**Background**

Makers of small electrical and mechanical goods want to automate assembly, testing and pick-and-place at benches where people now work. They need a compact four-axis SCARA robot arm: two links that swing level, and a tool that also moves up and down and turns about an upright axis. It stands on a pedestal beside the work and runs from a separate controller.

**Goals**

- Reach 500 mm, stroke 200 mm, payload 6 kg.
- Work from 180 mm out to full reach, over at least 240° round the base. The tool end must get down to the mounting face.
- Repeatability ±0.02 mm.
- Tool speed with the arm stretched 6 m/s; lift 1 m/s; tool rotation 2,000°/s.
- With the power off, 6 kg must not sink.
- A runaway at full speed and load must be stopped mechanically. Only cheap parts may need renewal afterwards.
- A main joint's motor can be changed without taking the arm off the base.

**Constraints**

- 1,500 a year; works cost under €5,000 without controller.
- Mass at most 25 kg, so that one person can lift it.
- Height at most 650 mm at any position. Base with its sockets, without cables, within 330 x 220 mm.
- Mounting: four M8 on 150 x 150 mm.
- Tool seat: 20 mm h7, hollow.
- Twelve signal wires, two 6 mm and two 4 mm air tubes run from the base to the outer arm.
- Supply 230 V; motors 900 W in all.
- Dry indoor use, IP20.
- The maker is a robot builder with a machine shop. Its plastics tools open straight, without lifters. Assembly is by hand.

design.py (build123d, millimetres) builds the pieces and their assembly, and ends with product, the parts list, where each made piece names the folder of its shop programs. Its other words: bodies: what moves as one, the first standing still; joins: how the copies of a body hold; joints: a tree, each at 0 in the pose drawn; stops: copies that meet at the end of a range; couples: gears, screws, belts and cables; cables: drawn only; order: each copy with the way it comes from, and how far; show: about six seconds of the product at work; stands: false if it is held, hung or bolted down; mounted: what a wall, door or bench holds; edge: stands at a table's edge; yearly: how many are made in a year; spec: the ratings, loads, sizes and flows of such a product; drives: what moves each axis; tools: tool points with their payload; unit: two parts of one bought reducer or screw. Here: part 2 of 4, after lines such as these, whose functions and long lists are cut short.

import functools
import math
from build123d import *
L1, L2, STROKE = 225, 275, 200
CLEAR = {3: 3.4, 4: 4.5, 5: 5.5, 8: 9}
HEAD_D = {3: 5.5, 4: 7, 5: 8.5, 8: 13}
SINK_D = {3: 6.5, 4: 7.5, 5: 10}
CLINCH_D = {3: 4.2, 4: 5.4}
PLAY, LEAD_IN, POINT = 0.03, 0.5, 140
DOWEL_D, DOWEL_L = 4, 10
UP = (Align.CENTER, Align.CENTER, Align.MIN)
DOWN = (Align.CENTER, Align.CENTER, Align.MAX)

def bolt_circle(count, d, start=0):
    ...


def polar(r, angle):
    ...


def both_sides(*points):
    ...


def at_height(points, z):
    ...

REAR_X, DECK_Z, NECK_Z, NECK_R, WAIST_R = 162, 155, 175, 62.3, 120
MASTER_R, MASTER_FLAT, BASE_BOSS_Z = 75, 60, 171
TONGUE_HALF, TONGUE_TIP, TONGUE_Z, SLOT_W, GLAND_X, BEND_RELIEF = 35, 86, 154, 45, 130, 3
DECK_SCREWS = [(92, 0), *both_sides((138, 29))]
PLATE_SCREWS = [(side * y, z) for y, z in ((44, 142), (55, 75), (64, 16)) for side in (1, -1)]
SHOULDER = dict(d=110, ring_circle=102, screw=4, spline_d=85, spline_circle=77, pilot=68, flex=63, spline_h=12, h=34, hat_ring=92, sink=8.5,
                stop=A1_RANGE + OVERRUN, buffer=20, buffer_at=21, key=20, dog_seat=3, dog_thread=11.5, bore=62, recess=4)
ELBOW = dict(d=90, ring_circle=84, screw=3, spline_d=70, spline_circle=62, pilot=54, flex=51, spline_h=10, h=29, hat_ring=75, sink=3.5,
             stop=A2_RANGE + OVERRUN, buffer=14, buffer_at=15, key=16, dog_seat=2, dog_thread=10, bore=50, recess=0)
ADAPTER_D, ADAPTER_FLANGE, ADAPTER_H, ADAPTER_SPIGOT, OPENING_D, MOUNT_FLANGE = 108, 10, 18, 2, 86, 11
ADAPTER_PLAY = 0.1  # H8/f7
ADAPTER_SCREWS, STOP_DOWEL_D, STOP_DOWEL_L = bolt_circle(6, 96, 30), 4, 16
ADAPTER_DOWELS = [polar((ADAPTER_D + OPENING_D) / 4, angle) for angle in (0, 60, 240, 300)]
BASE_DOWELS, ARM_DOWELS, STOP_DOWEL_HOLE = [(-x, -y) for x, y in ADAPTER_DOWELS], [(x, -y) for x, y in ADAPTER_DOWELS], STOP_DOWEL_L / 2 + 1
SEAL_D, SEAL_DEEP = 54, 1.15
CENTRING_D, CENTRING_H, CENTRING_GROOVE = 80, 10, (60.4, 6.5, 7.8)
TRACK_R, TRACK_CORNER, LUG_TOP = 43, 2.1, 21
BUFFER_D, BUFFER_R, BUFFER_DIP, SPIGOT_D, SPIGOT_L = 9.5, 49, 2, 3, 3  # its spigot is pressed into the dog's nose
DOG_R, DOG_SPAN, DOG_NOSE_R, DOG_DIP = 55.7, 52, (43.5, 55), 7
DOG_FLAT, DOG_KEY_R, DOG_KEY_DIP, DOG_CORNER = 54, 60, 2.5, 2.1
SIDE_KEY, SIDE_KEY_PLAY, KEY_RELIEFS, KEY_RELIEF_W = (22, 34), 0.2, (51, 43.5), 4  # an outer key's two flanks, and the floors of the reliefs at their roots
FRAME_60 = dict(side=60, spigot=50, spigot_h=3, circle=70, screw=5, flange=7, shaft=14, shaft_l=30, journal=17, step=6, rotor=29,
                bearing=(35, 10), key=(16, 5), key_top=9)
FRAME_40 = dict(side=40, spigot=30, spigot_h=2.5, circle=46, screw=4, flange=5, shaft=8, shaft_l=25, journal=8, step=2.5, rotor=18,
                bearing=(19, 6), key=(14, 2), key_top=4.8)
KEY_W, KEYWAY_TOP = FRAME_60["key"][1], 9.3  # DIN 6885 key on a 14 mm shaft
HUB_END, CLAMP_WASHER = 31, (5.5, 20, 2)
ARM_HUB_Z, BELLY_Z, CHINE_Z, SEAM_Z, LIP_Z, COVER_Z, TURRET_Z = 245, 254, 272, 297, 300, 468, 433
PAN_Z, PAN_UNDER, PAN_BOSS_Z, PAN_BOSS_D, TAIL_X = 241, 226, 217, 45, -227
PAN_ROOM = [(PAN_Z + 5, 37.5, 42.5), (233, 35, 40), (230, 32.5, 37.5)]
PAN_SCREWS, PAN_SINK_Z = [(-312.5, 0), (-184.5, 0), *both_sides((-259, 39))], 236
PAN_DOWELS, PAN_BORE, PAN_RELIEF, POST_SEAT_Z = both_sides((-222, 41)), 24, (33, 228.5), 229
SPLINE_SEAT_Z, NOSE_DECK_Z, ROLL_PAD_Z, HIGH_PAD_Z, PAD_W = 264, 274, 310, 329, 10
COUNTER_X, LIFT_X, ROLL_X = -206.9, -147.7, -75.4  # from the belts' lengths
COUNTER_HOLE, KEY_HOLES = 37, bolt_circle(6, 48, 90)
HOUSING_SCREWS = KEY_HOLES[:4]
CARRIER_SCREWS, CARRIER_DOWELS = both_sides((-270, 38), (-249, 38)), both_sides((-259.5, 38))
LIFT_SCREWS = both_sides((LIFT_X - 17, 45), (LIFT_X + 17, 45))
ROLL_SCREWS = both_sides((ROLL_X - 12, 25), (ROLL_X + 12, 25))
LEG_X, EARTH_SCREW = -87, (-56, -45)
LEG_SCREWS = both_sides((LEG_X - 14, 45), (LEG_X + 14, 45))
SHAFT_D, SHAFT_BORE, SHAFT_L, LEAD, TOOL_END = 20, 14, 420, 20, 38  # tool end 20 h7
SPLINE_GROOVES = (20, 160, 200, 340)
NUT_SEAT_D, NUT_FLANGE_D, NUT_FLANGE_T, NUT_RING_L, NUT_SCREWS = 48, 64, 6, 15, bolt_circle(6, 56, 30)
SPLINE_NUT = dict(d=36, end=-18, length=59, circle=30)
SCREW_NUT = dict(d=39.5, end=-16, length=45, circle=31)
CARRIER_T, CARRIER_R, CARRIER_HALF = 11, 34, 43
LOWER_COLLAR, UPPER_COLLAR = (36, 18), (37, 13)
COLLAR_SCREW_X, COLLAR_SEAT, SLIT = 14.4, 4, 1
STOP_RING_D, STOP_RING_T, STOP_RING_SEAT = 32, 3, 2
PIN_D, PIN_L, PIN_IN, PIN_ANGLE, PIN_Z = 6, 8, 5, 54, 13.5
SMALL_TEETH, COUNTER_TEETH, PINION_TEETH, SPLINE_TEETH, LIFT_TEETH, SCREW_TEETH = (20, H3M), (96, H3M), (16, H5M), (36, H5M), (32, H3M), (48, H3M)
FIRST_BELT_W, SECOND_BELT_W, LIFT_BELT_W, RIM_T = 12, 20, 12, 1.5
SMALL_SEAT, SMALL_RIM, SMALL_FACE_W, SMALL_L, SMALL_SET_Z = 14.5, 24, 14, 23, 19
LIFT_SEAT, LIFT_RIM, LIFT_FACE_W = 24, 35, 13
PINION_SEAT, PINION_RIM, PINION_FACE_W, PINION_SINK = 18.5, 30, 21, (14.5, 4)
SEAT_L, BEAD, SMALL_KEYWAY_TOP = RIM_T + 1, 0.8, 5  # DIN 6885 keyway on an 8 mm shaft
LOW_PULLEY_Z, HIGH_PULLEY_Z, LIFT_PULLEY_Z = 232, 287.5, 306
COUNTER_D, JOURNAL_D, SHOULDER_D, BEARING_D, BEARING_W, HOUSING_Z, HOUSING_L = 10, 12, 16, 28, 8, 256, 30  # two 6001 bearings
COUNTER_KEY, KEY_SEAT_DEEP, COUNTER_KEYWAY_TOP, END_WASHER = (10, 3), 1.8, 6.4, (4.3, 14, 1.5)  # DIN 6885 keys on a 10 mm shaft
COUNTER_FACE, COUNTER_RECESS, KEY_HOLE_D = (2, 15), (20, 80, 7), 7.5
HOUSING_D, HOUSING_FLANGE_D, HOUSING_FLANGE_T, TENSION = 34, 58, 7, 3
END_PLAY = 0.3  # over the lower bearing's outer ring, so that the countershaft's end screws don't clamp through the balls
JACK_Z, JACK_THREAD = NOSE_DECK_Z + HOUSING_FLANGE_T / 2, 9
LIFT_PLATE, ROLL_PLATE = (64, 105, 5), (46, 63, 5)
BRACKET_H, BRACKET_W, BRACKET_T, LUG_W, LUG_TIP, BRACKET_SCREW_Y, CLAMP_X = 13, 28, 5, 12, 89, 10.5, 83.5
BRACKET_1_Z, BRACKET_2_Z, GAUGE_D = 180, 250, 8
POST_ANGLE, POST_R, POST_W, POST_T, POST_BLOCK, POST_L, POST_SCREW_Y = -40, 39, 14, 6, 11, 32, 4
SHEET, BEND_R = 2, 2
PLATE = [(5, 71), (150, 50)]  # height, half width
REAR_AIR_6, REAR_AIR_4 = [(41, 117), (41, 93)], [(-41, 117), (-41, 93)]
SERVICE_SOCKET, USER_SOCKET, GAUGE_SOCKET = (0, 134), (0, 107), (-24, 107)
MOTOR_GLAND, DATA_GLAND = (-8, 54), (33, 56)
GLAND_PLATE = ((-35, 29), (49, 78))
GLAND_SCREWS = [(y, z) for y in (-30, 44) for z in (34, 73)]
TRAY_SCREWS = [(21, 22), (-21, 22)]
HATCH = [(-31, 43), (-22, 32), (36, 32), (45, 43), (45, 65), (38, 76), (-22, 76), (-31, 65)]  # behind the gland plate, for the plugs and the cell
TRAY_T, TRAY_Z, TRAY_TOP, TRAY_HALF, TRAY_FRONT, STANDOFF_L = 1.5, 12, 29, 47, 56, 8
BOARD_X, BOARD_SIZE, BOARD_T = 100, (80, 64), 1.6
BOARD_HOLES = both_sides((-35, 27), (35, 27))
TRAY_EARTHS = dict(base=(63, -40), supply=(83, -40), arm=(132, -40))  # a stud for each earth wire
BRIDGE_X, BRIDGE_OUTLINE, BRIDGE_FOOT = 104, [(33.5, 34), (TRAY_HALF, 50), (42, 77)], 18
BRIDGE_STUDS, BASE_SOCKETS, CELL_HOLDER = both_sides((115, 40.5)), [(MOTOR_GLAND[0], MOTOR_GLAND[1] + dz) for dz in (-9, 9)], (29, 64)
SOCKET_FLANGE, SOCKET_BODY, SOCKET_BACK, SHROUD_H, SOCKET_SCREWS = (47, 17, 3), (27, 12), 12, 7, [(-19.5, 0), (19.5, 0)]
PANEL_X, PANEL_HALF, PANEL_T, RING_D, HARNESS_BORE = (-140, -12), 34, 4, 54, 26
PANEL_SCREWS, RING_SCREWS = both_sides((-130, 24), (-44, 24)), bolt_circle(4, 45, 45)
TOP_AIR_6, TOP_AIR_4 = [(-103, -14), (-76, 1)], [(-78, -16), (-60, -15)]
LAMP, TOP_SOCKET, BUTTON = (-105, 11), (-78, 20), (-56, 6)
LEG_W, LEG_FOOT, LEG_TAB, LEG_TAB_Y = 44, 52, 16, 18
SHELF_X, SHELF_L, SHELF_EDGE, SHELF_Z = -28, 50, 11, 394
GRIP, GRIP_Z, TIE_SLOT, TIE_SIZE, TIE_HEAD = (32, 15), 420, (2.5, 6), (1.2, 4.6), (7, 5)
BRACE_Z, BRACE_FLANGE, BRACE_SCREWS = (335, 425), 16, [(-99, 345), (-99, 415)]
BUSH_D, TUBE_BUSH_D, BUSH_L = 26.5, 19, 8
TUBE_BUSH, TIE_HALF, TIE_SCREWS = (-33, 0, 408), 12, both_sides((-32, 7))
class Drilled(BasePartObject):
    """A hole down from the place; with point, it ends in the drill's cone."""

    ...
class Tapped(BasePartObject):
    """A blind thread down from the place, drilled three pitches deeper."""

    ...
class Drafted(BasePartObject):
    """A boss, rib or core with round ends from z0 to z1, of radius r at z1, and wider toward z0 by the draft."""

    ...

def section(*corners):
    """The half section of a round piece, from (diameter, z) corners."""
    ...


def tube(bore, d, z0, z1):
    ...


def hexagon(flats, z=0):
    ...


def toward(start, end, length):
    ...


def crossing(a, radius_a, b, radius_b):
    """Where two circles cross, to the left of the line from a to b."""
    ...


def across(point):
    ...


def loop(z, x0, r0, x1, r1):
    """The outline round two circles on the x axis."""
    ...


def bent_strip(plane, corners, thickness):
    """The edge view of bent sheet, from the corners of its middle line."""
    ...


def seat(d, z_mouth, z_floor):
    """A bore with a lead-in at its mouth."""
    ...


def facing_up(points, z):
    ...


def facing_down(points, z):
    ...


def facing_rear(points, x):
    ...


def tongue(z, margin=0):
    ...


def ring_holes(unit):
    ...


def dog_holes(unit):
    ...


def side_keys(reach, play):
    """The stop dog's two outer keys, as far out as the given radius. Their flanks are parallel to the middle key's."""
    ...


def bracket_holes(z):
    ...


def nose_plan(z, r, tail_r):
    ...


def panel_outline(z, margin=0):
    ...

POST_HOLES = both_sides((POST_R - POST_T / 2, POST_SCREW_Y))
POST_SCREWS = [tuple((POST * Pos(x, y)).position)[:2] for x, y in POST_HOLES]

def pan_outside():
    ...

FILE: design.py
@functools.cache
def pan_room():
    with BuildPart() as room:
        loft([nose_plan(*row) for row in PAN_ROOM], ruled=True)
        with Locations(PAN_SCREWS + PAN_DOWELS):
            Drafted(5.7, PAN_UNDER, PAN_Z + 6, mode=Mode.SUBTRACT)
        with Locations((-L2, 0)):
            Drafted(PAN_BORE / 2 - 1.6, PAN_Z, PAN_BOSS_Z - 1)
            Drafted(PAN_BOSS_D / 2 - 4.5, PAN_Z, PAN_BOSS_Z + 5.5, rounded=True)
    return room.part


def make_nose_pan():
    with BuildPart() as pan:
        add(pan_outside())
        add(pan_room(), mode=Mode.SUBTRACT)
        with Locations((TAIL_X - 20, 0, PAN_Z)):
            Box(160, 110, 5, align=UP, mode=Mode.SUBTRACT)
        with Locations(at_height(PAN_SCREWS, PAN_Z)):
            Drilled(CLEAR[3], PAN_Z - PAN_SINK_Z)
        with Locations(at_height(PAN_SCREWS, PAN_SINK_Z)):
            Drilled(SINK_D[3], 12)
        with Locations(at_height(PAN_DOWELS, PAN_Z)):
            Drilled(DOWEL_D + 0.05, DOWEL_L / 2 + 1, point=True)
        with Locations((-L2, 0, PAN_BOSS_Z + 8)):
            Drilled(PAN_BORE, 9)
        with Locations((-L2, 0, PAN_BOSS_Z + STOP_RING_SEAT)):
            Drilled(STOP_RING_D, 3)
        with Locations((COUNTER_X, 0, PAN_Z)):  # room for the roll pinion's rim
            Drilled(PAN_RELIEF[0], PAN_Z - PAN_RELIEF[1])
        with Locations(at_height(POST_SCREWS, PAN_ROOM[1][0])):  # spot faces keep the screws' heads below the second roll belt
            Drilled(SINK_D[3], PAN_ROOM[1][0] - POST_SEAT_Z)
        with Locations(at_height(POST_SCREWS, POST_SEAT_Z)):
            Drilled(CLEAR[3], POST_SEAT_Z - PAN_UNDER)
    return pan.part


# ======== Shoulder and elbow drives
ADAPTER_OUTSIDE = [(ADAPTER_D - ADAPTER_PLAY - 1, 0), (ADAPTER_D - ADAPTER_PLAY, LEAD_IN), (ADAPTER_D - ADAPTER_PLAY, LUG_TOP)]
SPIGOT_TOP = ADAPTER_H + ADAPTER_SPIGOT
MOTOR_SEAT = [(SEAL_D, 0), (SEAL_D, SEAL_DEEP), (FRAME_60["spigot"] + 0.6, SEAL_DEEP), (FRAME_60["spigot"], SEAL_DEEP + 0.3)]


def adapter_inside(unit):
    """The seat of the motor, or of its centring flange, and the bore."""
    bore, recess = unit["bore"], unit["recess"]
    mouth = [(CENTRING_D + 0.5, 0), (CENTRING_D + 0.5, recess), (bore + 1, recess), (bore, recess + LEAD_IN)] if recess else MOTOR_SEAT
    return [*mouth, (bore, SPIGOT_TOP)]


def adapter_top(unit):
    """The reducer's seat and pilot, which lie below the top of the lug."""
    pilot = unit["pilot"] - PLAY
    return [(2 * TRACK_R, LUG_TOP), (2 * TRACK_R, ADAPTER_H), (pilot, ADAPTER_H), (pilot, SPIGOT_TOP - LEAD_IN), (pilot - 1, SPIGOT_TOP)]


def motor_holes(frame):
    return bolt_circle(4, frame["circle"], 45)


def spline_holes(unit):
    return bolt_circle(8, unit["spline_circle"], 22.5)


def buffer_face(unit, turn, side):
    """Two points on an end of the buffer, which lies along the track: the dog's end (-1) or the free one (1)."""
    return [(Rot(0, 0, turn + unit["buffer_at"]) * Pos(x, side * unit["buffer"] / 2)).position for x in (TRACK_R - 3, TRACK_R + 19)]


def lug_outline(unit):
    """What the dog's track leaves standing: the reducer's seat, and a lug whose faces meet the buffers squarely."""
    inner, outer = buffer_face(unit, unit["stop"], 1)
    with BuildSketch() as sketch:
        Polygon(inner, outer, (-TRACK_R - 22, outer.Y), (-TRACK_R - 22, -outer.Y), across(outer), across(inner), align=None)
        Circle(TRACK_R)
        fillet(sketch.vertices().filter_by(lambda v: v.X < 0 and math.hypot(v.X, v.Y) < TRACK_R + 1), TRACK_CORNER)
    return sketch.sketch


def adapter(unit):
    with BuildPart() as plate:
        revolve(section(*ADAPTER_OUTSIDE, *adapter_top(unit), *adapter_inside(unit)[::-1]), Axis.Z)
        with Locations(facing_down(motor_holes(FRAME_60), unit["recess"])):
            Tapped(5, 10)
        with Locations(facing_down(spline_holes(unit), 0)):
            Drilled(CLEAR[unit["screw"]], ADAPTER_H)
            Drilled(SINK_D[unit["screw"]], unit["sink"])
        with Locations(facing_down(ADAPTER_SCREWS, 0)):
            Drilled(5, ADAPTER_FLANGE)
        with BuildSketch(Plane.XY.offset(ADAPTER_FLANGE)):
            Circle(ADAPTER_D)
            add(lug_outline(unit), mode=Mode.SUBTRACT)
        extrude(amount=LUG_TOP, mode=Mode.SUBTRACT)
        with Locations(facing_down(ADAPTER_DOWELS, 0)):  # blind, so that no dowel can drop into the dog's track
            Drilled(STOP_DOWEL_D + 0.05, STOP_DOWEL_HOLE)
    return plate.part


CENTRING_PILOT = SHOULDER["bore"] - PLAY
CENTRING = ([(CENTRING_D, 0), (CENTRING_D, SHOULDER["recess"]), (CENTRING_PILOT, SHOULDER["recess"]), (CENTRING_PILOT, CENTRING_H - LEAD_IN), (CENTRING_PILOT - 1, CENTRING_H)],
            [*MOTOR_SEAT, (FRAME_60["spigot"], CENTRING_H)])


def make_centring_flange():
    outside, inside = CENTRING
    root, low, high = CENTRING_GROOVE
    with BuildPart() as flange:
        revolve(section(*outside, *inside[::-1]), Axis.Z)
        revolve(tube(root, CENTRING_D, low, high), Axis.Z, mode=Mode.SUBTRACT)
        with Locations(at_height(motor_holes(FRAME_60), SHOULDER["recess"])):
            Drilled(CLEAR[5], SHOULDER["recess"])
    return flange.part


def make_shoulder_adapter():
    return adapter(SHOULDER)


def make_elbow_adapter():
    return adapter(ELBOW)


def dog_foot(unit):
    """The foot's thickness: its screws' heads are sunk, and it passes 1 above the lug."""
    return ADAPTER_H + unit["spline_h"] - LUG_TOP - 1


def dog_pillar(unit, reach=2 * DOG_KEY_R):
    """The nose between the two buffers' faces and, behind it, the middle key; as far out as the given radius."""
    inner, outer = buffer_face(unit, 0, -1)
    with BuildSketch() as sketch:
        with Locations((DOG_KEY_R / 2, 0)):
            RectangleRounded(DOG_KEY_R, unit["key"] - PLAY, DOG_CORNER)
        Polygon(across(inner), across(outer), outer, inner, align=None, mode=Mode.INTERSECT)
        Circle(reach, mode=Mode.INTERSECT)
        Circle(DOG_NOSE_R[0], mode=Mode.SUBTRACT)
    return sketch.sketch


def dog_outline(unit):
    with BuildSketch() as sketch:
        Circle(DOG_R)
        Circle(unit["spline_d"] / 2 + 1, mode=Mode.SUBTRACT)
        Polygon((0, 0), polar(2 * DOG_R, -DOG_SPAN), polar(2 * DOG_R, DOG_SPAN), align=None, mode=Mode.INTERSECT)
        fillet(sketch.vertices(), 2)
        Rectangle(2 * DOG_FLAT, 2 * DOG_R, mode=Mode.INTERSECT)
        with Locations((DOG_KEY_R - 6, 0)):
            RectangleRounded(12, unit["key"] - PLAY, DOG_CORNER)
        add(side_keys(DOG_KEY_R, SIDE_KEY_PLAY))
    return sketch.sketch


def dog_posts():
    """What rises of the outer keys, behind the buffers."""
    with BuildSketch() as sketch:
        add(side_keys(DOG_KEY_R, SIDE_KEY_PLAY))
        Circle(DOG_R, mode=Mode.SUBTRACT)
    return sketch.sketch


def buffer_seats(unit):
    """The places of the two buffers on the dog's nose."""
    return [Rot(0, 0, side * unit["buffer_at"]) * Pos(BUFFER_R, -side * unit["buffer"] / 2, unit["spline_h"] + BUFFER_DIP) * Rot(-side * 90, 0, 0) for side in (1, -1)]


def stop_dog(unit):
    """Three keys take the blow; four of the ring's screws hold down the foot, which lies on z = 0."""
    with BuildPart() as dog:
        extrude(dog_outline(unit), amount=dog_foot(unit), dir=(0, 0, 1))
        for keys in (dog_pillar(unit), dog_posts()):
            extrude(keys, amount=unit["spline_h"] + DOG_KEY_DIP, dir=(0, 0, 1))
        extrude(dog_pillar(unit, DOG_NOSE_R[1]), amount=unit["spline_h"] + DOG_DIP, dir=(0, 0, 1))
        for floor, flank, facing in zip(KEY_RELIEFS, SIDE_KEY, (-1, 1)):
            with Locations(both_sides((floor + KEY_RELIEF_W, flank + facing * (KEY_RELIEF_W - SIDE_KEY_PLAY) / 2))):
                Box(2 * KEY_RELIEF_W, KEY_RELIEF_W, dog_foot(unit), align=UP, mode=Mode.SUBTRACT)
        with Locations(buffer_seats(unit)):
            Drilled(SPIGOT_D, SPIGOT_L + 1, point=True)
        with Locations(at_height(dog_holes(unit), dog_foot(unit))):
            Drilled(CLEAR[unit["screw"]], dog_foot(unit))
            Drilled(SINK_D[unit["screw"]], dog_foot(unit) - unit["dog_seat"])
    return dog.part


def make_shoulder_dog():
    return stop_dog(SHOULDER)


def make_elbow_dog():
    return stop_dog(ELBOW)


def buffer_profile(unit):
    """From the spigot's tip to the free end; the shoulder that lies on the dog is z = 0."""
    spigot = SPIGOT_D + 0.02  # H7/s6
    return [(spigot - 0.6, -SPIGOT_L), (spigot, LEAD_IN - SPIGOT_L), (spigot, 0), (BUFFER_D, 0), (BUFFER_D, unit["buffer"])]


def stop_buffer(unit):
    with BuildPart() as slug:
        revolve(section((0, -SPIGOT_L), *buffer_profile(unit), (0, unit["buffer"])), Axis.Z)
    return slug.part


def make_shoulder_buffer():
    return stop_buffer(SHOULDER)


def make_elbow_buffer():
    return stop_buffer(ELBOW)


def make_circular_spline(unit):
    """The rigid toothed ring, whose face lies on the adapter."""
    with BuildPart() as ring:
        revolve(section((unit["pilot"], 0), (unit["spline_d"], 0), (unit["spline_d"], unit["spline_h"]), (unit["flex"], unit["spline_h"]),
                        (unit["flex"], 2.5), (unit["pilot"], 2.5)), Axis.Z)
        revolve(tube(unit["pilot"] + 0.8, unit["pilot"] + 3.6, 0, 0.75), Axis.Z, mode=Mode.SUBTRACT)
        with Locations(facing_down(spline_holes(unit), 0)):
            Drilled(unit["screw"], 8.5)
    return ring.part


def raceway(unit, gap):
    """The crossed rollers' square track."""
    d, z, half = unit["spline_d"] + 1, (unit["spline_h"] + unit["h"] - 3) / 2, 3.5 + gap
    return section((d - 2 * half, z), (d, z - half), (d + 2 * half, z), (d, z + half))


def make_bearing_inner(unit):
    with BuildPart() as ring:
        revolve(tube(unit["flex"] + 3, unit["spline_d"] + 0.5, unit["spline_h"], unit["h"] - 4), Axis.Z)
        revolve(raceway(unit, 0), Axis.Z)
    return ring.part


def make_bearing_outer(unit):
    with BuildPart() as ring:
        revolve(tube(unit["spline_d"] + 0.6, unit["d"] - PLAY, unit["spline_h"], unit["h"] - 3), Axis.Z)
        revolve(raceway(unit, 0.06), Axis.Z, mode=Mode.SUBTRACT)
        with Locations(at_height(ring_holes(unit), unit["h"])):
            Drilled(CLEAR[unit["screw"]], unit["h"])
    return ring.part


def make_flexspline(unit):
    """The flexible toothed hat, whose brim lies on the link."""
    flex, h, brim = unit["flex"], unit["h"], unit["spline_d"] + 1
    with BuildPart() as hat:
        revolve(section((flex - 1.8, 2.6), (flex - 0.1, 2.6), (flex - 0.1, unit["spline_h"]), (flex - 0.6, unit["spline_h"] + 1), (flex - 0.6, h - 1.6),
                        (brim, h - 1.6), (brim, h - 3), (unit["d"] - PLAY, h - 3), (unit["d"] - PLAY, h), (brim, h), (brim, h - 0.8), (flex - 1.8, h - 0.8)), Axis.Z)
        revolve(tube(unit["hat_ring"] - 0.5, unit["hat_ring"] + 3.5, h - 1.15, h), Axis.Z, mode=Mode.SUBTRACT)
        with Locations(at_height(ring_holes(unit), h)):
            Drilled(CLEAR[unit["screw"]], 3)
    return hat.part


def keyway(z0, z1, top=KEYWAY_TOP):
    with BuildSketch(Plane.XZ) as sketch:
        Polygon((0, z0), (top, z0), (top, z1), (0, z1), align=None)
    return sketch.sketch


def make_wave_generator(unit):
    """Cam and thin ball bearing, on a hub that is keyed to the motor's shaft."""
    bore, step, cam = FRAME_60["shaft"], FRAME_60["step"], unit["flex"] - 1.86
    low, high = ADAPTER_H + 3, ADAPTER_H + unit["spline_h"] - 0.5
    with BuildPart() as generator:
        revolve(section((bore, step), (26, step), (26, low), (cam, low), (cam, high), (26, high), (26, HUB_END), (bore, HUB_END)), Axis.Z)
        for z in (low, high - 1.5):
            revolve(tube(cam - 12, cam - 3, z, z + 1.5), Axis.Z, mode=Mode.SUBTRACT)
        extrude(keyway(step, HUB_END), amount=KEY_W / 2, both=True, mode=Mode.SUBTRACT)
    return generator.part


# ======== Servo motors: flange face at z = 0, shaft up, plugs toward +x
PLUG_OUT, PLUG_W, PLUG_L = 10.5, 10, 16


def motor_outline(motor, z, waisted=True):
    with BuildSketch(Plane.XY.offset(z)) as sketch:
        Rectangle(motor["side"], motor["side"])
        Circle(motor["circle"] / 2 + motor["screw"], mode=Mode.INTERSECT)
        with Locations(motor_holes(motor)):
            Circle(HEAD_D[motor["screw"]] / 2 + 1.5 if waisted else CLEAR[motor["screw"]] / 2, mode=Mode.SUBTRACT)
    return sketch.sketch


def plug_place(motor, kind):
    """The middle of the keyed plug of the power, brake or encoder lead."""
    z = {"power": 14 - motor["case"], "brake": -motor["case"] - motor["brake"] / 2, "encoder": -motor["case"] - motor["brake"] - motor["encoder"] / 2}[kind]
    return Vector(motor["side"] / 2 + PLUG_OUT / 2, 0 if motor["side_exit"] else -5.5 if kind == "encoder" else 5.5, z)


def lead_out(motor, kind):
    """Where a lead leaves its plug, and which way: toward the tail, or power and signals to opposite sides."""
    side = motor["side_exit"] * (-1 if kind == "encoder" else 1)
    way, far = (Vector(0, side, 0), PLUG_W) if side else (Vector(0, 0, -1), PLUG_L)
    return plug_place(motor, kind) + way * far / 2, way


def bearing_levels(motor):
    return -2 - motor["bearing"][1], 2 - motor["case"]


def make_motor_housing(motor):
    d, width = motor["bearing"]
    front, back = bearing_levels(motor)
    with BuildPart() as housing:
        extrude(motor_outline(motor, 0, False), amount=-motor["flange"])
        extrude(motor_outline(motor, -motor["flange"]), amount=motor["flange"] - motor["case"])
        Cylinder((motor["spigot"] - PLAY) / 2, motor["spigot_h"], align=UP)
        with Locations(plug_place(motor, "power")):
            Box(PLUG_OUT, PLUG_W, PLUG_L)
        revolve(tube(0, motor["journal"] + 0.2, -motor["case"], 5), Axis.Z, mode=Mode.SUBTRACT)
        revolve(tube(0, d, back, front + width), Axis.Z, mode=Mode.SUBTRACT)
        revolve(tube(0, motor["side"] - 8, back + width + 1, front - 1), Axis.Z, mode=Mode.SUBTRACT)
        if motor["seal"]:
            with Locations((0, 0, motor["spigot_h"])):
                Drilled(*motor["seal"])
    return housing.part


def make_shaft_seal(motor):
    """The lip seal that keeps the reducer's grease out of the motor."""
    (d, width), top, lip = motor["seal"], motor["spigot_h"], motor["journal"] - 0.1
    with BuildPart() as seal:
        revolve(section((d, top - width), (d, top), (d - 3, top), (d - 3, top - width + 1.2), (lip + 3, top - width + 1.2), (lip + 3, top - 0.5),
                        (lip + 1, top - 0.5), (lip, top - 1.2), (lip + 1, top - width)), Axis.Z)
    return seal.part


def make_motor_stator(motor):
    front, back = bearing_levels(motor)
    low, high, d, bore = back + motor["bearing"][1] + 2, front - 2, motor["side"] - 8, motor["rotor"] + 1
    with BuildPart() as stator:
        revolve(tube(bore, d, low + 5, high - 5), Axis.Z)
        revolve(tube(bore + 3, d - 3, low, high), Axis.Z)
    return stator.part


def make_motor_bearing(motor):
    d, width = motor["bearing"]
    with BuildPart() as bearing:
        revolve(tube(motor["journal"] + 0.04, d, 0, width), Axis.Z)
        for z in (0, width - 0.5):
            revolve(tube(motor["journal"] + 3, d - 3, z, z + 0.5), Axis.Z, mode=Mode.SUBTRACT)
    return bearing.part

def make_motor_rotor(motor):
    front, back = bearing_levels(motor)
    tail, end, d = -motor["case"] - motor["brake"], motor["shaft_l"], motor["shaft"] - 0.02
    with BuildPart() as rotor:
        revolve(section((0, tail - 9), (6, tail - 9), (6, -motor["case"]), (motor["journal"], -motor["case"]), (motor["journal"], motor["step"]),
                        (d, motor["step"]), (d, end - LEAD_IN), (d - 1, end), (0, end)), Axis.Z)
        revolve(tube(0, motor["journal"] + 3, back + motor["bearing"][1] + 0.05, front - 0.05), Axis.Z)
        revolve(tube(0, motor["rotor"], back + motor["bearing"][1] + 7, front - 7), Axis.Z)
        revolve(tube(0, motor["side"] / 2, tail - 9, tail - 8), Axis.Z)  # code disc
        if motor["brake"]:
            revolve(tube(0, motor["side"] - 14, -motor["case"] - 6, -motor["case"] - 3), Axis.Z)  # brake disc
        with BuildSketch(Plane.YZ):
            with Locations((0, end - 10)):
                SlotOverall(motor["key"][0], motor["key"][1] - 0.02, rotation=90)
        extrude(amount=motor["key_top"])
        if motor["shaft"] > 10:
            with Locations((0, 0, end)):
                Drilled(5, 11)
    return rotor.part


def make_motor_brake(motor):
    top = -motor["case"]
    with BuildPart() as brake:
        extrude(motor_outline(motor, top), amount=-motor["brake"])
        with Locations(plug_place(motor, "brake")):
            Box(PLUG_OUT, PLUG_W, PLUG_L)
        revolve(tube(0, 7, top - motor["brake"], top), Axis.Z, mode=Mode.SUBTRACT)
        revolve(tube(0, motor["side"] - 12, top - 6.2, top - 2.8), Axis.Z, mode=Mode.SUBTRACT)
        revolve(tube(motor["side"] / 3, motor["side"] - 14, top - motor["brake"] + 3, top - 9), Axis.Z, mode=Mode.SUBTRACT)  # coil and springs
    return brake.part


def make_motor_encoder(motor):
    top = -motor["case"] - motor["brake"]
    with BuildPart() as encoder:
        extrude(motor_outline(motor, top), amount=-motor["encoder"])
        with Locations(plug_place(motor, "encoder")):
            Box(PLUG_OUT, PLUG_W, PLUG_L)
        revolve(tube(0, motor["side"] - 8, top - 11, top), Axis.Z, mode=Mode.SUBTRACT)
    return encoder.part


# ======== Lift and roll: ball screw spline
def groove_lines():
    return [polar(SHAFT_D / 2 + 0.6, angle) for angle in SPLINE_GROOVES]


def make_spline_shaft():
    d, first = SHAFT_D - 0.02, TOOL_END + 12
    with BuildPart() as turn:
        with BuildLine() as helix:
            Helix(LEAD, LEAD, SHAFT_D / 2)
        with BuildSketch(Plane.XZ):
            with Locations((SHAFT_D / 2 + 0.5, 0)):
                Circle(1.8)
        sweep(path=helix.wire(), is_frenet=True)
    with BuildPart() as shaft:
        revolve(section((SHAFT_BORE, 0), (d - 1, 0), (d, LEAD_IN), (d, SHAFT_L - LEAD_IN), (d - 1, SHAFT_L), (SHAFT_BORE, SHAFT_L)), Axis.Z)
        for z in range(first, SHAFT_L - LEAD, LEAD):
            add(Pos(0, 0, z) * Rot(0, 0, 90) * turn.part, mode=Mode.SUBTRACT)
        with Locations(groove_lines()):
            Cylinder(1.5, SHAFT_L, align=UP, mode=Mode.SUBTRACT)
        with Locations((0, -SHAFT_D / 2, 15)):  # flat for the tool's set screw
            Box(12, 2, 10, mode=Mode.SUBTRACT)
        with Locations(Pos(-SHAFT_D / 2, 0, 16) * Rot(0, -90, 0)):
            Drilled(2.5, 1.5, point=True)
    return shaft.part


def ball_rows(nut, gap):
    """The two rows of the nut's own bearing."""
    with BuildSketch(Plane.XZ) as sketch:
        with Locations((nut["d"] / 2, -1), (nut["d"] / 2, NUT_RING_L - 5)):
            Circle(2 + gap)
    return sketch.sketch


def make_nut_ring(nut):
    """The flanged outer ring; the flange's seating face is z = 0"""
    seat_d = NUT_SEAT_D - PLAY
    with BuildPart() as ring:
        revolve(section((nut["d"] + 0.1, -NUT_FLANGE_T), (NUT_FLANGE_D, -NUT_FLANGE_T), (NUT_FLANGE_D, 0), (seat_d, 0), (seat_d, NUT_RING_L - LEAD_IN),
                        (seat_d - 1, NUT_RING_L), (nut["d"] + 0.1, NUT_RING_L)), Axis.Z)
        revolve(ball_rows(nut, 0.05), Axis.Z, mode=Mode.SUBTRACT)
        with Locations(NUT_SCREWS):
            Drilled(CLEAR[4], NUT_FLANGE_T)
    return ring.part


def pulley_holes(nut):
    return bolt_circle(4, nut["circle"], 45)


def make_nut(nut):
    with BuildPart() as body:
        revolve(tube(SHAFT_D + 0.06, nut["d"] - 0.02, nut["end"], nut["end"] + nut["length"]), Axis.Z)
        revolve(ball_rows(nut, 0), Axis.Z)
        if nut is SPLINE_NUT:
            with Locations(at_height(groove_lines(), nut["end"] + 4)):
                Cylinder(1.46, nut["length"] - 8, align=UP)
        with Locations(facing_down(pulley_holes(nut), nut["end"])):
            Drilled(4, 8)
    return body.part


CARRIER_END = CARRIER_SCREWS[2][0] + L2 + 6


def carrier_outline():
    side = polar(CARRIER_R, 135)
    corner = (side[0] + CARRIER_HALF - side[1], CARRIER_HALF)
    with BuildSketch() as sketch:
        with BuildLine():
            ThreePointArc(side, (-CARRIER_R, 0), (side[0], -side[1]))
            FilletPolyline((side[0], -side[1]), (corner[0], -CARRIER_HALF), (CARRIER_END + 2, -CARRIER_HALF), (CARRIER_END + 2, CARRIER_HALF), corner, side, radius=5)
        make_face()
    return sketch.sketch


def make_nut_carrier():
    with BuildPart() as carrier:
        extrude(carrier_outline(), amount=CARRIER_T, dir=(0, 0, 1))
        revolve(seat(NUT_SEAT_D, 0, CARRIER_T), Axis.Z, mode=Mode.SUBTRACT)
        with Locations(at_height(NUT_SCREWS, CARRIER_T)):
            Drilled(4, CARRIER_T)
        with Locations((L2, 0, CARRIER_T)):
            with Locations(CARRIER_SCREWS):
                Drilled(CLEAR[4], CARRIER_T)
            with Locations(CARRIER_DOWELS):
                Drilled(DOWEL_D + 0.05, CARRIER_T)
    return carrier.part


def collar_profile(size):
    d, h = size
    return ([(d - 1, 0), (d, LEAD_IN), (d, h - LEAD_IN), (d - 1, h)], [(SHAFT_D + 1, 0), (SHAFT_D, LEAD_IN), (SHAFT_D, h - LEAD_IN), (SHAFT_D + 1, h)])


def collar_screw(size):
    """The place of a collar's clamp screw, which crosses the slit."""
    return Pos(COLLAR_SCREW_X, -COLLAR_SEAT, min(size[1] / 2, 7)) * Rot(90, 0, 0)


COLLAR_PIN = Rot(0, 0, PIN_ANGLE) * Pos(LOWER_COLLAR[0] / 2, 0, PIN_Z) * Rot(0, 90, 0)


def collar(size):
    outside, inside = collar_profile(size)
    with BuildPart() as ring:
        revolve(section(*outside, *inside[::-1]), Axis.Z)
        with Locations((size[0] / 2, 0, 0)):
            Box(size[0] / 2 + 2, SLIT, size[1], align=UP, mode=Mode.SUBTRACT)
        with Locations(collar_screw(size)):
            Cylinder(SINK_D[4] / 2, 15, align=UP, mode=Mode.SUBTRACT)
            Drilled(CLEAR[4], COLLAR_SEAT)
            Drilled(4, 20)
        if size is LOWER_COLLAR:
            with Locations(COLLAR_PIN):
                Drilled(PIN_D, PIN_IN)
    return ring.part


def make_lower_collar():
    return collar(LOWER_COLLAR)


def make_upper_collar():
    return collar(UPPER_COLLAR)


# ======== Pulleys and belts
def pulley_d(teeth):
    count, belt = teeth
    return count * belt["pitch"] / math.pi - 2 * belt["line"]


def groove_centres(teeth):
    """The centres of the first groove's root, and of the tip rounding to its left, which touches it and the outside diameter."""
    belt, r = teeth[1], pulley_d(teeth) / 2
    root = Vector(r - belt["deep"] + belt["root"], 0)
    return root, crossing((0, 0), r - belt["tip"], root, belt["root"] + belt["tip"])


def toothed_outline(teeth, z, hollow=None):
    """Lands, rounded tips and round grooves; hollow: the centre and radius of another arc from tip to tip."""
    (count, belt), (root, tip), r = teeth, groove_centres(teeth), pulley_d(teeth) / 2
    centre, radius = hollow or (root, belt["root"])
    flank, land = toward(tip, centre, belt["tip"]), toward((0, 0), tip, r)
    bend = toward(tip, (flank + land) / 2, belt["tip"])
    arcs = [(across(land), across(bend), across(flank)), (across(flank), centre - Vector(radius, 0), flank), (flank, bend, land),
            (land, Vector(polar(r, 180 / count)), across(land).rotate(Axis.Z, 360 / count))]
    with BuildSketch(Plane.XY.offset(z)) as sketch:
        with BuildLine():
            add([Edge.make_three_point_arc(*[corner.rotate(Axis.Z, 360 * k / count) for corner in arc]) for k in range(count) for arc in arcs])
        make_face()
    return sketch.sketch


def tooth_gaps(teeth, z):
    with BuildSketch(Plane.XY.offset(z)) as sketch:
        Circle(pulley_d(teeth) / 2 + 2)
        add(toothed_outline(teeth, 0), mode=Mode.SUBTRACT)
    return sketch.sketch


def blank_d(teeth):
    """The blank is turned so large that the grooves can be drilled in it."""
    return math.ceil(2 * (groove_centres(teeth)[0].X + teeth[1]["root"] + 0.3))


def plain_bore(d, z0, z1):
    return [(d + 0.6, z0), (d, z0 + 0.3), (d, z1 - 0.3), (d + 0.6, z1)]


def rimmed_profile(teeth, face, seat_d, hub, rolled):
    """A pulley's blank with a seat for a rim at each end of its teeth; once the rims are on, a bead is rolled over each."""
    d = blank_d(teeth)
    low = [(seat_d - BEAD, -SEAT_L), (seat_d + BEAD, -RIM_T), (seat_d, -RIM_T)] if rolled else [(seat_d - 0.4, -SEAT_L), (seat_d, 0.2 - SEAT_L)]
    high = [(diameter, face - z) for diameter, z in low[::-1]] if rolled else [(seat_d, face + SEAT_L)]
    return [*low, (seat_d, 0), (d, 0), (d, face), (seat_d, face), *high, *hub]


def long_hub(seat_d, face, end_d, length, rolled):
    return [(seat_d, face + SEAT_L)] * rolled + [(seat_d, length - 1), (end_d, length - 0.4), (end_d, length)]


def small_pulley_profile(rolled):
    seat_d = SMALL_SEAT - PLAY
    return rimmed_profile(SMALL_TEETH, SMALL_FACE_W, seat_d, long_hub(seat_d, SMALL_FACE_W, 12, SMALL_L, rolled), rolled), plain_bore(FRAME_40["shaft"], -SEAT_L, SMALL_L)


def lift_pulley_profile(rolled):
    seat_d = LIFT_SEAT - PLAY
    return rimmed_profile(LIFT_TEETH, LIFT_FACE_W, seat_d, long_hub(seat_d, LIFT_FACE_W, 22, LIFT_PULLEY_L, rolled), rolled), plain_bore(FRAME_60["shaft"], -SEAT_L, LIFT_PULLEY_L)


def pinion_profile(rolled):
    """Its nose bears on the lower bearing's inner ring, and the end screw is sunk in its other end."""
    (sink_d, sink_z), nose = PINION_SINK, [(SHOULDER_D, PINION_FACE_W + SEAT_L), (SHOULDER_D, PINION_L)]
    return rimmed_profile(PINION_TEETH, PINION_FACE_W, PINION_SEAT - PLAY, nose, rolled), [(sink_d, -SEAT_L), (sink_d, sink_z), (COUNTER_D, sink_z), *plain_bore(COUNTER_D, 0, PINION_L)[2:]]


def nut_pulley_profile(teeth, nut, height, seat_z):
    d = blank_d(teeth)
    return [(d, 0), (d, height)], [(SHAFT_D + 1, 0), (SHAFT_D + 1, seat_z), (nut["d"], seat_z), (nut["d"], height - 0.3), (nut["d"] + 0.6, height)]


LIFT_FACE_Z = HIGH_PAD_Z + LIFT_PLATE[2]
ROLL_FACE_Z = ROLL_PAD_Z + ROLL_PLATE[2]
LIFT_PULLEY_L = LIFT_FACE_Z - FRAME_60["step"] - LIFT_PULLEY_Z
PINION_L, COUNTER_PULLEY_Z, PULLEY_SINK = HOUSING_Z - LOW_PULLEY_Z, HOUSING_Z + HOUSING_L, 4.2
COUNTER_PULLEY = ([(SHOULDER_D, 0), (SHOULDER_D, COUNTER_FACE[0]), *[(blank_d(COUNTER_TEETH), z) for z in COUNTER_FACE]], plain_bore(COUNTER_D, 0, COUNTER_FACE[1]))
SPLINE_PULLEY = nut_pulley_profile(SPLINE_TEETH, SPLINE_NUT, PINION_FACE_W, SPLINE_SEAT_Z + SPLINE_NUT["end"] - LOW_PULLEY_Z)
SCREW_PULLEY = nut_pulley_profile(SCREW_TEETH, SCREW_NUT, LIFT_FACE_W, HIGH_PAD_Z + SCREW_NUT["end"] - LIFT_PULLEY_Z)


def small_set_places(r):
    """The small pulley's key takes the torque; its set screws, across from the keyway and a quarter turn on, hold it along the shaft."""
    return [Rot(0, 0, turn) * Pos(r, 0, SMALL_SET_Z) * Rot(0, 90, 0) for turn in (180, 270)]


def make_small_pulley(rolled=True):
    outside, inside = small_pulley_profile(rolled)
    with BuildPart() as pulley:
        revolve(section(*outside, *inside[::-1]), Axis.Z)
        extrude(tooth_gaps(SMALL_TEETH, 0), amount=SMALL_FACE_W, mode=Mode.SUBTRACT)
        extrude(keyway(-SEAT_L, SMALL_L, SMALL_KEYWAY_TOP), amount=FRAME_40["key"][1] / 2, both=True, mode=Mode.SUBTRACT)
        with Locations(small_set_places(7.5)):
            Drilled(3, 5)
    return pulley.part


def make_lift_pulley(rolled=True):
    outside, inside = lift_pulley_profile(rolled)
    with BuildPart() as pulley:
        revolve(section(*outside, *inside[::-1]), Axis.Z)
        extrude(tooth_gaps(LIFT_TEETH, 0), amount=LIFT_FACE_W, mode=Mode.SUBTRACT)
        extrude(keyway(-SEAT_L, LIFT_PULLEY_L), amount=KEY_W / 2, both=True, mode=Mode.SUBTRACT)
    return pulley.part


def make_roll_pinion(rolled=True):
    outside, inside = pinion_profile(rolled)
    with BuildPart() as pulley:
        revolve(section(*outside, *inside[::-1]), Axis.Z)
        extrude(tooth_gaps(PINION_TEETH, 0), amount=PINION_FACE_W, mode=Mode.SUBTRACT)
        extrude(keyway(0, PINION_L, COUNTER_KEYWAY_TOP), amount=COUNTER_KEY[1] / 2, both=True, mode=Mode.SUBTRACT)
    return pulley.part


def make_counter_pulley():
    (outside, inside), (low, high), (hub_d, rim_d, floor) = COUNTER_PULLEY, COUNTER_FACE, COUNTER_RECESS
    with BuildPart() as pulley:
        revolve(section(*outside, *inside[::-1]), Axis.Z)
        extrude(tooth_gaps(COUNTER_TEETH, low), amount=high - low, mode=Mode.SUBTRACT)
        revolve(tube(hub_d, rim_d, floor, high), Axis.Z, mode=Mode.SUBTRACT)
        extrude(keyway(0, high, COUNTER_KEYWAY_TOP), amount=COUNTER_KEY[1] / 2, both=True, mode=Mode.SUBTRACT)
        with Locations(at_height(KEY_HOLES, floor)):  # the housing's screws go in through these
            Drilled(KEY_HOLE_D, floor)
    return pulley.part


def nut_pulley(profile, teeth, nut):
    outside, inside = profile
    with BuildPart() as pulley:
        revolve(section(*outside, *inside[::-1]), Axis.Z)
        extrude(tooth_gaps(teeth, 0), amount=outside[-1][1], mode=Mode.SUBTRACT)
        with Locations(facing_down(pulley_holes(nut), 0)):
            Drilled(CLEAR[4], inside[1][1])
            Drilled(SINK_D[4], PULLEY_SINK)
    return pulley.part


def make_spline_pulley():
    return nut_pulley(SPLINE_PULLEY, SPLINE_TEETH, SPLINE_NUT)


def make_screw_pulley():
    return nut_pulley(SCREW_PULLEY, SCREW_TEETH, SCREW_NUT)


@functools.cache
def make_ring(bore, d, height):
    """A washer, spacer, sleeve or rim."""
    with BuildPart() as ring:
        revolve(tube(bore, d, 0, height), Axis.Z)
    return ring.part


def make_small_rim():
    return make_ring(SMALL_SEAT, SMALL_RIM, RIM_T)


def make_lift_rim():
    return make_ring(LIFT_SEAT, LIFT_RIM, RIM_T)


def make_pinion_rim():
    return make_ring(PINION_SEAT, PINION_RIM, RIM_T)


def make_belt(x0, teeth0, x1, teeth1, width):  # its back only, without the teeth
    r0, r1, back = pulley_d(teeth0) / 2, pulley_d(teeth1) / 2, teeth0[1]["back"]
    with BuildPart() as belt:
        extrude(loop(0, x0, r0 + back, x1, r1 + back), amount=width)
        extrude(loop(0, x0, r0, x1, r1), amount=width, mode=Mode.SUBTRACT)
    return belt.part


# The countershaft's ends stop short of the pulleys' faces, so that its end screws clamp pulleys and inner rings against its collar
COUNTER_Z = LOW_PULLEY_Z + PINION_SINK[1] + 0.3
COUNTER_L = COUNTER_PULLEY_Z + COUNTER_FACE[1] - 0.3 - COUNTER_Z
JOURNAL_Z, END_THREAD = HOUSING_Z - COUNTER_Z, 10


def countershaft_end(seat_l):
    """From an end to the collar: the pulley's seat, and the bearing's journal, k5."""
    return [(COUNTER_D - 1, 0), (COUNTER_D - 0.02, LEAD_IN), (COUNTER_D - 0.02, seat_l + 0.3), (JOURNAL_D - 0.6, seat_l + 0.3), (JOURNAL_D + 0.005, seat_l + 0.6),
            (JOURNAL_D + 0.005, seat_l + BEARING_W), (SHOULDER_D, seat_l + BEARING_W)]


COUNTERSHAFT = [*countershaft_end(JOURNAL_Z), *[(d, COUNTER_L - z) for d, z in countershaft_end(COUNTER_L - JOURNAL_Z - HOUSING_L)[::-1]]]
KEY_SEATS = [Pos(COUNTER_D / 2 - KEY_SEAT_DEEP, 0, z) * Rot(0, 90, 0) for z in (7.5, COUNTER_L - 7.5)]


@functools.cache
def make_counter_key():
    with BuildPart() as key:
        with BuildSketch():
            SlotOverall(*COUNTER_KEY)
        extrude(amount=COUNTER_KEY[1])
    return key.part


def make_countershaft():  # of quenched and tempered bar
    with BuildPart() as shaft:
        revolve(section((0, 0), *COUNTERSHAFT, (0, COUNTER_L)), Axis.Z)
        with BuildSketch(*[Plane(place) for place in KEY_SEATS]):
            SlotOverall(*COUNTER_KEY)
        extrude(amount=COUNTER_KEY[1], mode=Mode.SUBTRACT)
        with Locations(facing_down([(0, 0)], 0) + facing_up([(0, 0)], COUNTER_L)):
            Tapped(4, END_THREAD)
    return shaft.part


FLANGE_Z, BEARING_SEAT, HOUSING_BORE = NOSE_DECK_Z - HOUSING_Z, BEARING_D - 0.015, BEARING_D - 3  # N7
HOUSING = ([(HOUSING_D - 1, 0), (HOUSING_D, LEAD_IN), (HOUSING_D, FLANGE_Z), (HOUSING_FLANGE_D, FLANGE_Z), (HOUSING_FLANGE_D, FLANGE_Z + HOUSING_FLANGE_T),
            (HOUSING_D, FLANGE_Z + HOUSING_FLANGE_T), (HOUSING_D, HOUSING_L - LEAD_IN), (HOUSING_D - 1, HOUSING_L)],
           [(BEARING_D + 1, 0), (BEARING_SEAT, LEAD_IN), (BEARING_SEAT, BEARING_W + END_PLAY), (HOUSING_BORE, BEARING_W + END_PLAY), (HOUSING_BORE, HOUSING_L - BEARING_W),
            (BEARING_SEAT, HOUSING_L - BEARING_W), (BEARING_SEAT, HOUSING_L - LEAD_IN), (BEARING_D + 1, HOUSING_L)])


def tension_slots(points, z):
    with BuildSketch(Plane.XY.offset(z)) as sketch:
        with Locations(points):
            SlotCenterToCenter(TENSION, CLEAR[4])
    return sketch.sketch


JACK_HOLE = Pos(HOUSING_FLANGE_D / 2, 0, JACK_Z - HOUSING_Z) * Rot(0, 90, 0)


def make_counter_housing():
    outside, inside = HOUSING
    with BuildPart() as housing:
        revolve(section(*outside, *inside[::-1]), Axis.Z)
        extrude(tension_slots(HOUSING_SCREWS, FLANGE_Z), amount=HOUSING_FLANGE_T, mode=Mode.SUBTRACT)
        with Locations(JACK_HOLE):
            Tapped(4, JACK_THREAD)
    return housing.part


def about(points, x):
    return [(px - x, py) for px, py in points]


def motor_plate(size, frame, slots):
    length, width, thickness = size
    with BuildPart() as plate:
        with BuildSketch():
            RectangleRounded(length, width, 4)
            Circle(frame["spigot"] / 2 + 0.1, mode=Mode.SUBTRACT)
        extrude(amount=thickness)
        extrude(tension_slots(slots, 0), amount=thickness, mode=Mode.SUBTRACT)
        with Locations(at_height(motor_holes(frame), thickness)):
            Drilled(frame["screw"], thickness)
    return plate.part


def make_lift_motor_plate():
    return motor_plate(LIFT_PLATE, FRAME_60, about(LIFT_SCREWS, LIFT_X))


def make_roll_motor_plate():
    return motor_plate(ROLL_PLATE, FRAME_40, about(ROLL_SCREWS, ROLL_X))


# ======== Mastering fixtures: a gauge in a clamp reads a notch on the next link
BRACKET_CLAMP = Pos(CLAMP_X, -LUG_W / 2, BRACKET_H / 2) * Rot(90, 0, 0)


def bracket_outline():
    back, half, lug = MASTER_FLAT + BRACKET_T, BRACKET_W / 2, LUG_W / 2
    with BuildSketch() as outline:
        Polygon((MASTER_FLAT, -half), (back, -half), (back, -lug), (LUG_TIP, -lug), (LUG_TIP, lug), (back, lug), (back, half), (MASTER_FLAT, half), align=None)
        fillet(outline.vertices().filter_by(lambda v: v.X > MASTER_FLAT + 1), 1.6)
        with Locations((MASTER_R, 0)):
            Circle(GAUGE_D / 2, mode=Mode.SUBTRACT)
    return outline.sketch


@functools.cache
def make_mastering_bracket():
    with BuildPart() as bracket:
        extrude(bracket_outline(), amount=BRACKET_H)
        with Locations((LUG_TIP, 0, 0)):
            Box(2 * (LUG_TIP - MASTER_R), SLIT, BRACKET_H, align=UP, mode=Mode.SUBTRACT)
        with Locations(BRACKET_CLAMP):
            Drilled(CLEAR[3], LUG_W / 2)
            Drilled(3, LUG_W)
        with Locations(facing_rear(bracket_holes(0), MASTER_FLAT + BRACKET_T)):
            Drilled(CLEAR[3], BRACKET_T)
    return bracket.part


POST_GAUGE = Pos(POST_R, 0, POST_W / 2 - POST_L) * Rot(0, 90, 0)


def make_mastering_post():
    with BuildPart() as post:
        with Locations((POST_R - POST_T / 2, 0, 0)):
            Box(POST_T, POST_W, POST_L, align=DOWN)
        with Locations((POST_R - POST_BLOCK / 2, 0, -POST_L)):
            Box(POST_BLOCK, POST_W, POST_W, align=UP)
        with Locations(POST_GAUGE):
            Drilled(GAUGE_D, POST_BLOCK)
        with Locations(POST_HOLES):
            Tapped(3, 7)
        with Locations(facing_down([(POST_R - POST_BLOCK / 2, 0)], -POST_L)):
            Drilled(3, POST_W / 2)
    return post.part


NOTCH_PIN = [(PIN_D - 1, -PIN_IN), (PIN_D + 0.03, 1 - PIN_IN), (PIN_D + 0.03, PIN_L - PIN_IN - LEAD_IN), (PIN_D - 1, PIN_L - PIN_IN)]
NOTCH_D = 3


@functools.cache
def make_notch_pin():
    top = PIN_L - PIN_IN
    with BuildPart() as pin:
        revolve(section((0, -PIN_IN), *NOTCH_PIN, (NOTCH_D, top), (0, top - NOTCH_D / 2)), Axis.Z)
    return pin.part


@functools.cache
def make_gauge_cartridge():
    """Its head's underside is z = 0."""
    with BuildPart() as gauge:
        revolve(section((0, -15), (3, -14.5), (3, -13.5), (GAUGE_D - 0.02, -13), (GAUGE_D - 0.02, 0), (10.5, 0), (10.5, 3), (9.5, 3.5), (5, 3.5), (5, 1), (0, 1)), Axis.Z)
    return gauge.part


# ======== Sheet metal
BULKHEAD = {4: (10, 12), 6: (12, 14)}  # tube: thread, across flats
PANEL_PLAY = 0.3
PLATE_HOLES = [(CLEAR[4], PLATE_SCREWS + TRAY_SCREWS), (CLINCH_D[3], GLAND_SCREWS), (10 + PANEL_PLAY, REAR_AIR_4), (12 + PANEL_PLAY, REAR_AIR_6 + [GAUGE_SOCKET]),
               (20 + PANEL_PLAY, [SERVICE_SOCKET, USER_SOCKET])]
TONGUE_HOLES = [(CLEAR[4], DECK_SCREWS), (32 + PANEL_PLAY, [(GLAND_X, 0)])]
GLAND_HOLES = [(CLEAR[3], GLAND_SCREWS), (32 + PANEL_PLAY, [MOTOR_GLAND]), (16 + PANEL_PLAY, [DATA_GLAND])]
PANEL_HOLES = [(CLEAR[3], PANEL_SCREWS + RING_SCREWS + TIE_SCREWS), (10 + PANEL_PLAY, TOP_AIR_4), (12 + PANEL_PLAY, TOP_AIR_6 + [TOP_SOCKET, BUTTON]),
               (22 + PANEL_PLAY, [LAMP]), (HARNESS_BORE + 2, [(0, 0)])]
STANDOFFS = [(BOARD_X + x, y) for x, y in BOARD_HOLES]
TRAY_STUDS = [*TRAY_EARTHS.values(), *BRIDGE_STUDS]
TRAY_HOLES = [(CLINCH_D[3], STANDOFFS), (4, TRAY_STUDS)]
PLATE_X, PANEL_Z = REAR_X + SHEET, COVER_Z - PANEL_T


def plate_outline():
    (low, wide), (high, narrow) = PLATE
    with BuildSketch() as sketch:
        Polygon((-wide, low), (wide, low), (narrow, high), (-narrow, high), align=None)
        fillet(sketch.vertices(), 5)
        Polygon(*HATCH, align=None, mode=Mode.SUBTRACT)
    return sketch.sketch


def make_connector_plate():
    x, z = REAR_X + SHEET / 2, TONGUE_Z + SHEET / 2
    with BuildPart() as plate:
        extrude(bent_strip(Plane.XZ, [(x, PLATE[1][0] - 1), (x, z), (TONGUE_TIP, z)], SHEET), amount=TONGUE_HALF, both=True)
        extrude(tongue(TONGUE_Z - 10, 0), amount=20, mode=Mode.INTERSECT)
        extrude(Plane.YZ.offset(REAR_X) * plate_outline(), amount=SHEET)
        for d, points in PLATE_HOLES:
            with Locations(facing_rear(points, PLATE_X)):
                Drilled(d, SHEET)
        for d, points in TONGUE_HOLES:
            with Locations(at_height(points, TONGUE_Z + SHEET)):
                Drilled(d, SHEET)
    return plate.part


def pierced(outline, holes, thickness):
    with BuildPart() as plate:
        extrude(outline, amount=thickness)
        for d, points in holes:
            with Locations(at_height(points, thickness)):
                Drilled(d, thickness)
    return plate.part


def make_gland_plate():
    (y0, z0), (y1, z1) = GLAND_PLATE
    with BuildSketch() as outline:
        with Locations(((y0 + y1) / 2, (z0 + z1) / 2)):
            RectangleRounded(y1 - y0, z1 - z0, 3)
    return pierced(outline.sketch, GLAND_HOLES, SHEET)


def make_top_panel():
    return pierced(panel_outline(0), PANEL_HOLES, PANEL_T)


def make_board_tray():
    x, z = REAR_X - TRAY_T / 2, TRAY_Z + TRAY_T / 2
    with BuildPart() as tray:
        extrude(bent_strip(Plane.XZ, [(x, TRAY_TOP), (x, z), (TRAY_FRONT, z)], TRAY_T), amount=TRAY_HALF, both=True)
        fillet(tray.edges().filter_by(Axis.Z).group_by(Axis.X)[0], 4)
        with Locations(facing_rear(TRAY_SCREWS, REAR_X)):
            Drilled(CLINCH_D[4], TRAY_T)
        for d, points in TRAY_HOLES:
            with Locations(at_height(points, TRAY_Z + TRAY_T)):
                Drilled(d, TRAY_T)
    return tray.part


def socket_cutouts(places):
    """The window and the two screw holes of a socket at each place."""
    with BuildSketch() as sketch:
        with Locations(places):
            Rectangle(SOCKET_BODY[0] + PANEL_PLAY, SOCKET_BODY[1] + PANEL_PLAY)
            with Locations(SOCKET_SCREWS):
                Circle(CLEAR[3] / 2)
    return sketch.sketch


def bridge_face(low):
    """The socket bracket seen from the rear, with its legs down to the given height."""
    (gap, arch), (half, waist), (narrow, top) = BRIDGE_OUTLINE
    side = [(gap, arch), (gap, low), (half, low), (half, waist), (narrow, top)]
    with BuildSketch() as sketch:
        Polygon(*side, *[(-y, z) for y, z in side[::-1]], align=None)
        add(socket_cutouts(BASE_SOCKETS), mode=Mode.SUBTRACT)
        with Locations(CELL_HOLDER):
            Circle((20 + PANEL_PLAY) / 2, mode=Mode.SUBTRACT)
    return sketch.sketch


def make_socket_bracket():
    x, z = BRIDGE_X - SHEET / 2, TRAY_Z + TRAY_T + SHEET / 2
    with BuildPart() as bracket:
        extrude(bent_strip(Plane.XZ, [(x, BRIDGE_OUTLINE[-1][1]), (x, z), (BRIDGE_X + BRIDGE_FOOT, z)], SHEET), amount=TRAY_HALF + 1, both=True)
        extrude(Plane.YZ.offset(BRIDGE_X) * bridge_face(TRAY_Z), amount=2 * BRIDGE_FOOT, both=True, mode=Mode.INTERSECT)
        with Locations(at_height(BRIDGE_STUDS, z + SHEET / 2)):
            Drilled(CLEAR[4], SHEET)
    return bracket.part


LEG_REACH, WING_X, WEB_Y = PANEL_SCREWS[2][0] - LEG_X, SHELF_X - LEG_X, PANEL_HALF - SHEET
LEG_WEB_Z, SHELF_BEND_Z = PANEL_Z - SHEET - BEND_R - 1.5, SHELF_Z + BEND_R
SOCKET_Y, GRIP_Y = WEB_Y - BEND_R - SOCKET_FLANGE[1] / 2, WEB_Y - GRIP[1] / 2
SHELF_WINDOW = (SOCKET_BODY[0] + PANEL_PLAY, SOCKET_Y - (SOCKET_BODY[1] + PANEL_PLAY) / 2, SHELF_BEND_Z + 3)  # it runs right through the bend: width, inner edge, top


def leg_face(low, high, shelf):
    """A leg between two heights, with the wing that hangs down to the third."""
    half, tab, root, tip = LEG_W / 2, LEG_REACH + LEG_TAB / 2, WING_X - SHELF_L / 2, WING_X + SHELF_L / 2
    top = [(tab, high), (tab - LEG_TAB, high), (tab - LEG_TAB, LEG_WEB_Z)]
    wing = [(half, SHELF_BEND_Z + 2), (root, SHELF_BEND_Z + 2), (root, shelf), (tip, shelf), (tip, GRIP_Z + 8), (tab, GRIP_Z + 20)]
    with BuildSketch() as sketch:
        Polygon((half, low), *wing, *top, *[(-x, z) for x, z in top[::-1]], (-tab, GRIP_Z + 20), (-half, SHELF_Z), (-half, low), align=None)
        with Locations([(WING_X + end * (GRIP[0] + TIE_SLOT[0]) / 2, GRIP_Z) for end in (1, -1)]):
            Rectangle(*TIE_SLOT, mode=Mode.SUBTRACT)
        with Locations(about(BRACE_SCREWS, LEG_X)):
            Circle(CLEAR[3] / 2, mode=Mode.SUBTRACT)
    return sketch.sketch


@functools.cache
def make_panel_leg():
    y, low, high, level = PANEL_HALF - SHEET / 2, LIP_Z + SHEET / 2, PANEL_Z - SHEET / 2, SHELF_Z - SHEET / 2
    width, edge, top = SHELF_WINDOW
    with BuildPart() as leg:
        extrude(bent_strip(Plane.YZ, [(LEG_FOOT, low), (y, low), (y, high), (LEG_TAB_Y, high)], SHEET), amount=100, both=True)
        extrude(Plane.XZ * leg_face(LIP_Z, PANEL_Z, SHELF_BEND_Z), amount=60, both=True, mode=Mode.INTERSECT)
        extrude(bent_strip(Plane.YZ.offset(WING_X), [(y, SHELF_BEND_Z + 1), (y, level), (SHELF_EDGE, level)], SHEET), amount=SHELF_L / 2, both=True)
        with Locations((WING_X, edge, top)):
            Box(width, PANEL_HALF, top - LIP_Z, align=(Align.CENTER, Align.MIN, Align.MAX), mode=Mode.SUBTRACT)
        with Locations((WING_X, SOCKET_Y, SHELF_Z)), Locations(SOCKET_SCREWS):
            Drilled(CLEAR[3], SHEET)
        with Locations(at_height(about(LEG_SCREWS[::2], LEG_X), LIP_Z + SHEET)):
            Drilled(CLEAR[4], SHEET)
        with Locations(at_height(about(PANEL_SCREWS[::2], LEG_X), PANEL_Z)):
            Drilled(CLINCH_D[3], SHEET)
    return leg.part


def make_power_leg():  # the panel leg's other hand
    with BuildPart() as leg:
        mirror(make_panel_leg(), about=Plane.XZ)
    return leg.part


BRACE_X, BRACE_HALF = LEG_X - LEG_W / 2, WEB_Y

def facing_out(points, y):
    """Places on both sides of the arm, from (x, z)."""
    return [Pos(x, side * y, z) * Rot(-side * 90, 0, 0) for side in (1, -1) for x, z in points]


def make_leg_brace():  # it closes the two legs into a channel, which bears the conduit's side pull
    x, y = BRACE_X + TRAY_T / 2, BRACE_HALF - TRAY_T / 2
    with BuildPart() as brace:
        edge = bent_strip(Plane.XY.offset(BRACE_Z[0]), [(BRACE_X + BRACE_FLANGE, -y), (x, -y), (x, y), (BRACE_X + BRACE_FLANGE, y)], TRAY_T)
        extrude(edge, amount=BRACE_Z[1] - BRACE_Z[0], dir=(0, 0, 1))
        with Locations(facing_out(BRACE_SCREWS, BRACE_HALF)):
            Drilled(CLINCH_D[3], TRAY_T)
    return brace.part


TIE_X, TIE_Z = TUBE_BUSH[0] + TUBE_BUSH_D / 2, TUBE_BUSH[2] - 6
TIE_END, TIE_NECK, TIE_BAND = TIE_SCREWS[0][0] - 6, 6, (TUBE_BUSH[2] - 2.5, TUBE_BUSH[2] + 2.5)


def make_harness_plate():
    x, z = TIE_X + TRAY_T / 2, PANEL_Z - TRAY_T / 2
    with BuildPart() as plate:
        extrude(bent_strip(Plane.XZ, [(TIE_END, z), (x, z), (x, TIE_Z)], TRAY_T), amount=TIE_HALF, both=True)
        with Locations(at_height(both_sides((x, TIE_HALF)), sum(TIE_BAND) / 2)):
            Box(4, 2 * (TIE_HALF - TIE_NECK), TIE_BAND[1] - TIE_BAND[0], mode=Mode.SUBTRACT)
        with Locations(at_height(TIE_SCREWS, PANEL_Z)):
            Drilled(CLINCH_D[3], TRAY_T)
    return plate.part


def make_feedback_board():
    with BuildSketch() as outline:
        RectangleRounded(*BOARD_SIZE, 2)
    return pierced(outline.sketch, [(3.2, BOARD_HOLES)], BOARD_T)


# ======== Fittings: the panel's face is z = 0, and the thread points down
FITTING_IN = 14


def make_fitting(thread, flats, outside, bore=0, inside=FITTING_IN):
    """A panel fitting: thread, hexagon, and its round outside as (diameter, z) corners."""
    with BuildPart() as fitting:
        revolve(section((bore, -inside), (thread, -inside), (thread, outside[0][1] - 1), *outside, (bore, outside[-1][1])), Axis.Z)
        extrude(hexagon(flats), amount=outside[0][1])
        if bore:
            Cylinder(bore / 2, outside[0][1], align=UP, mode=Mode.SUBTRACT)
    return fitting.part


@functools.cache
def make_air_bulkhead(d):
    thread, flats = BULKHEAD[d]
    return make_fitting(thread, flats, [(thread - 1, 4), (thread - 1, 9), (d + 1.5, 9), (d + 1.5, 10.5), (thread - 1.5, 10.5), (thread - 1.5, 12)], d)


@functools.cache
def make_air_plug(d):
    with BuildPart() as plug:
        revolve(section((0, 0), (d, 0), (d, 22), (d + 2.5, 24), (d + 2.5, 33), (d - 1, 33), (d - 1, 25), (0, 25)), Axis.Z)
    return plug.part
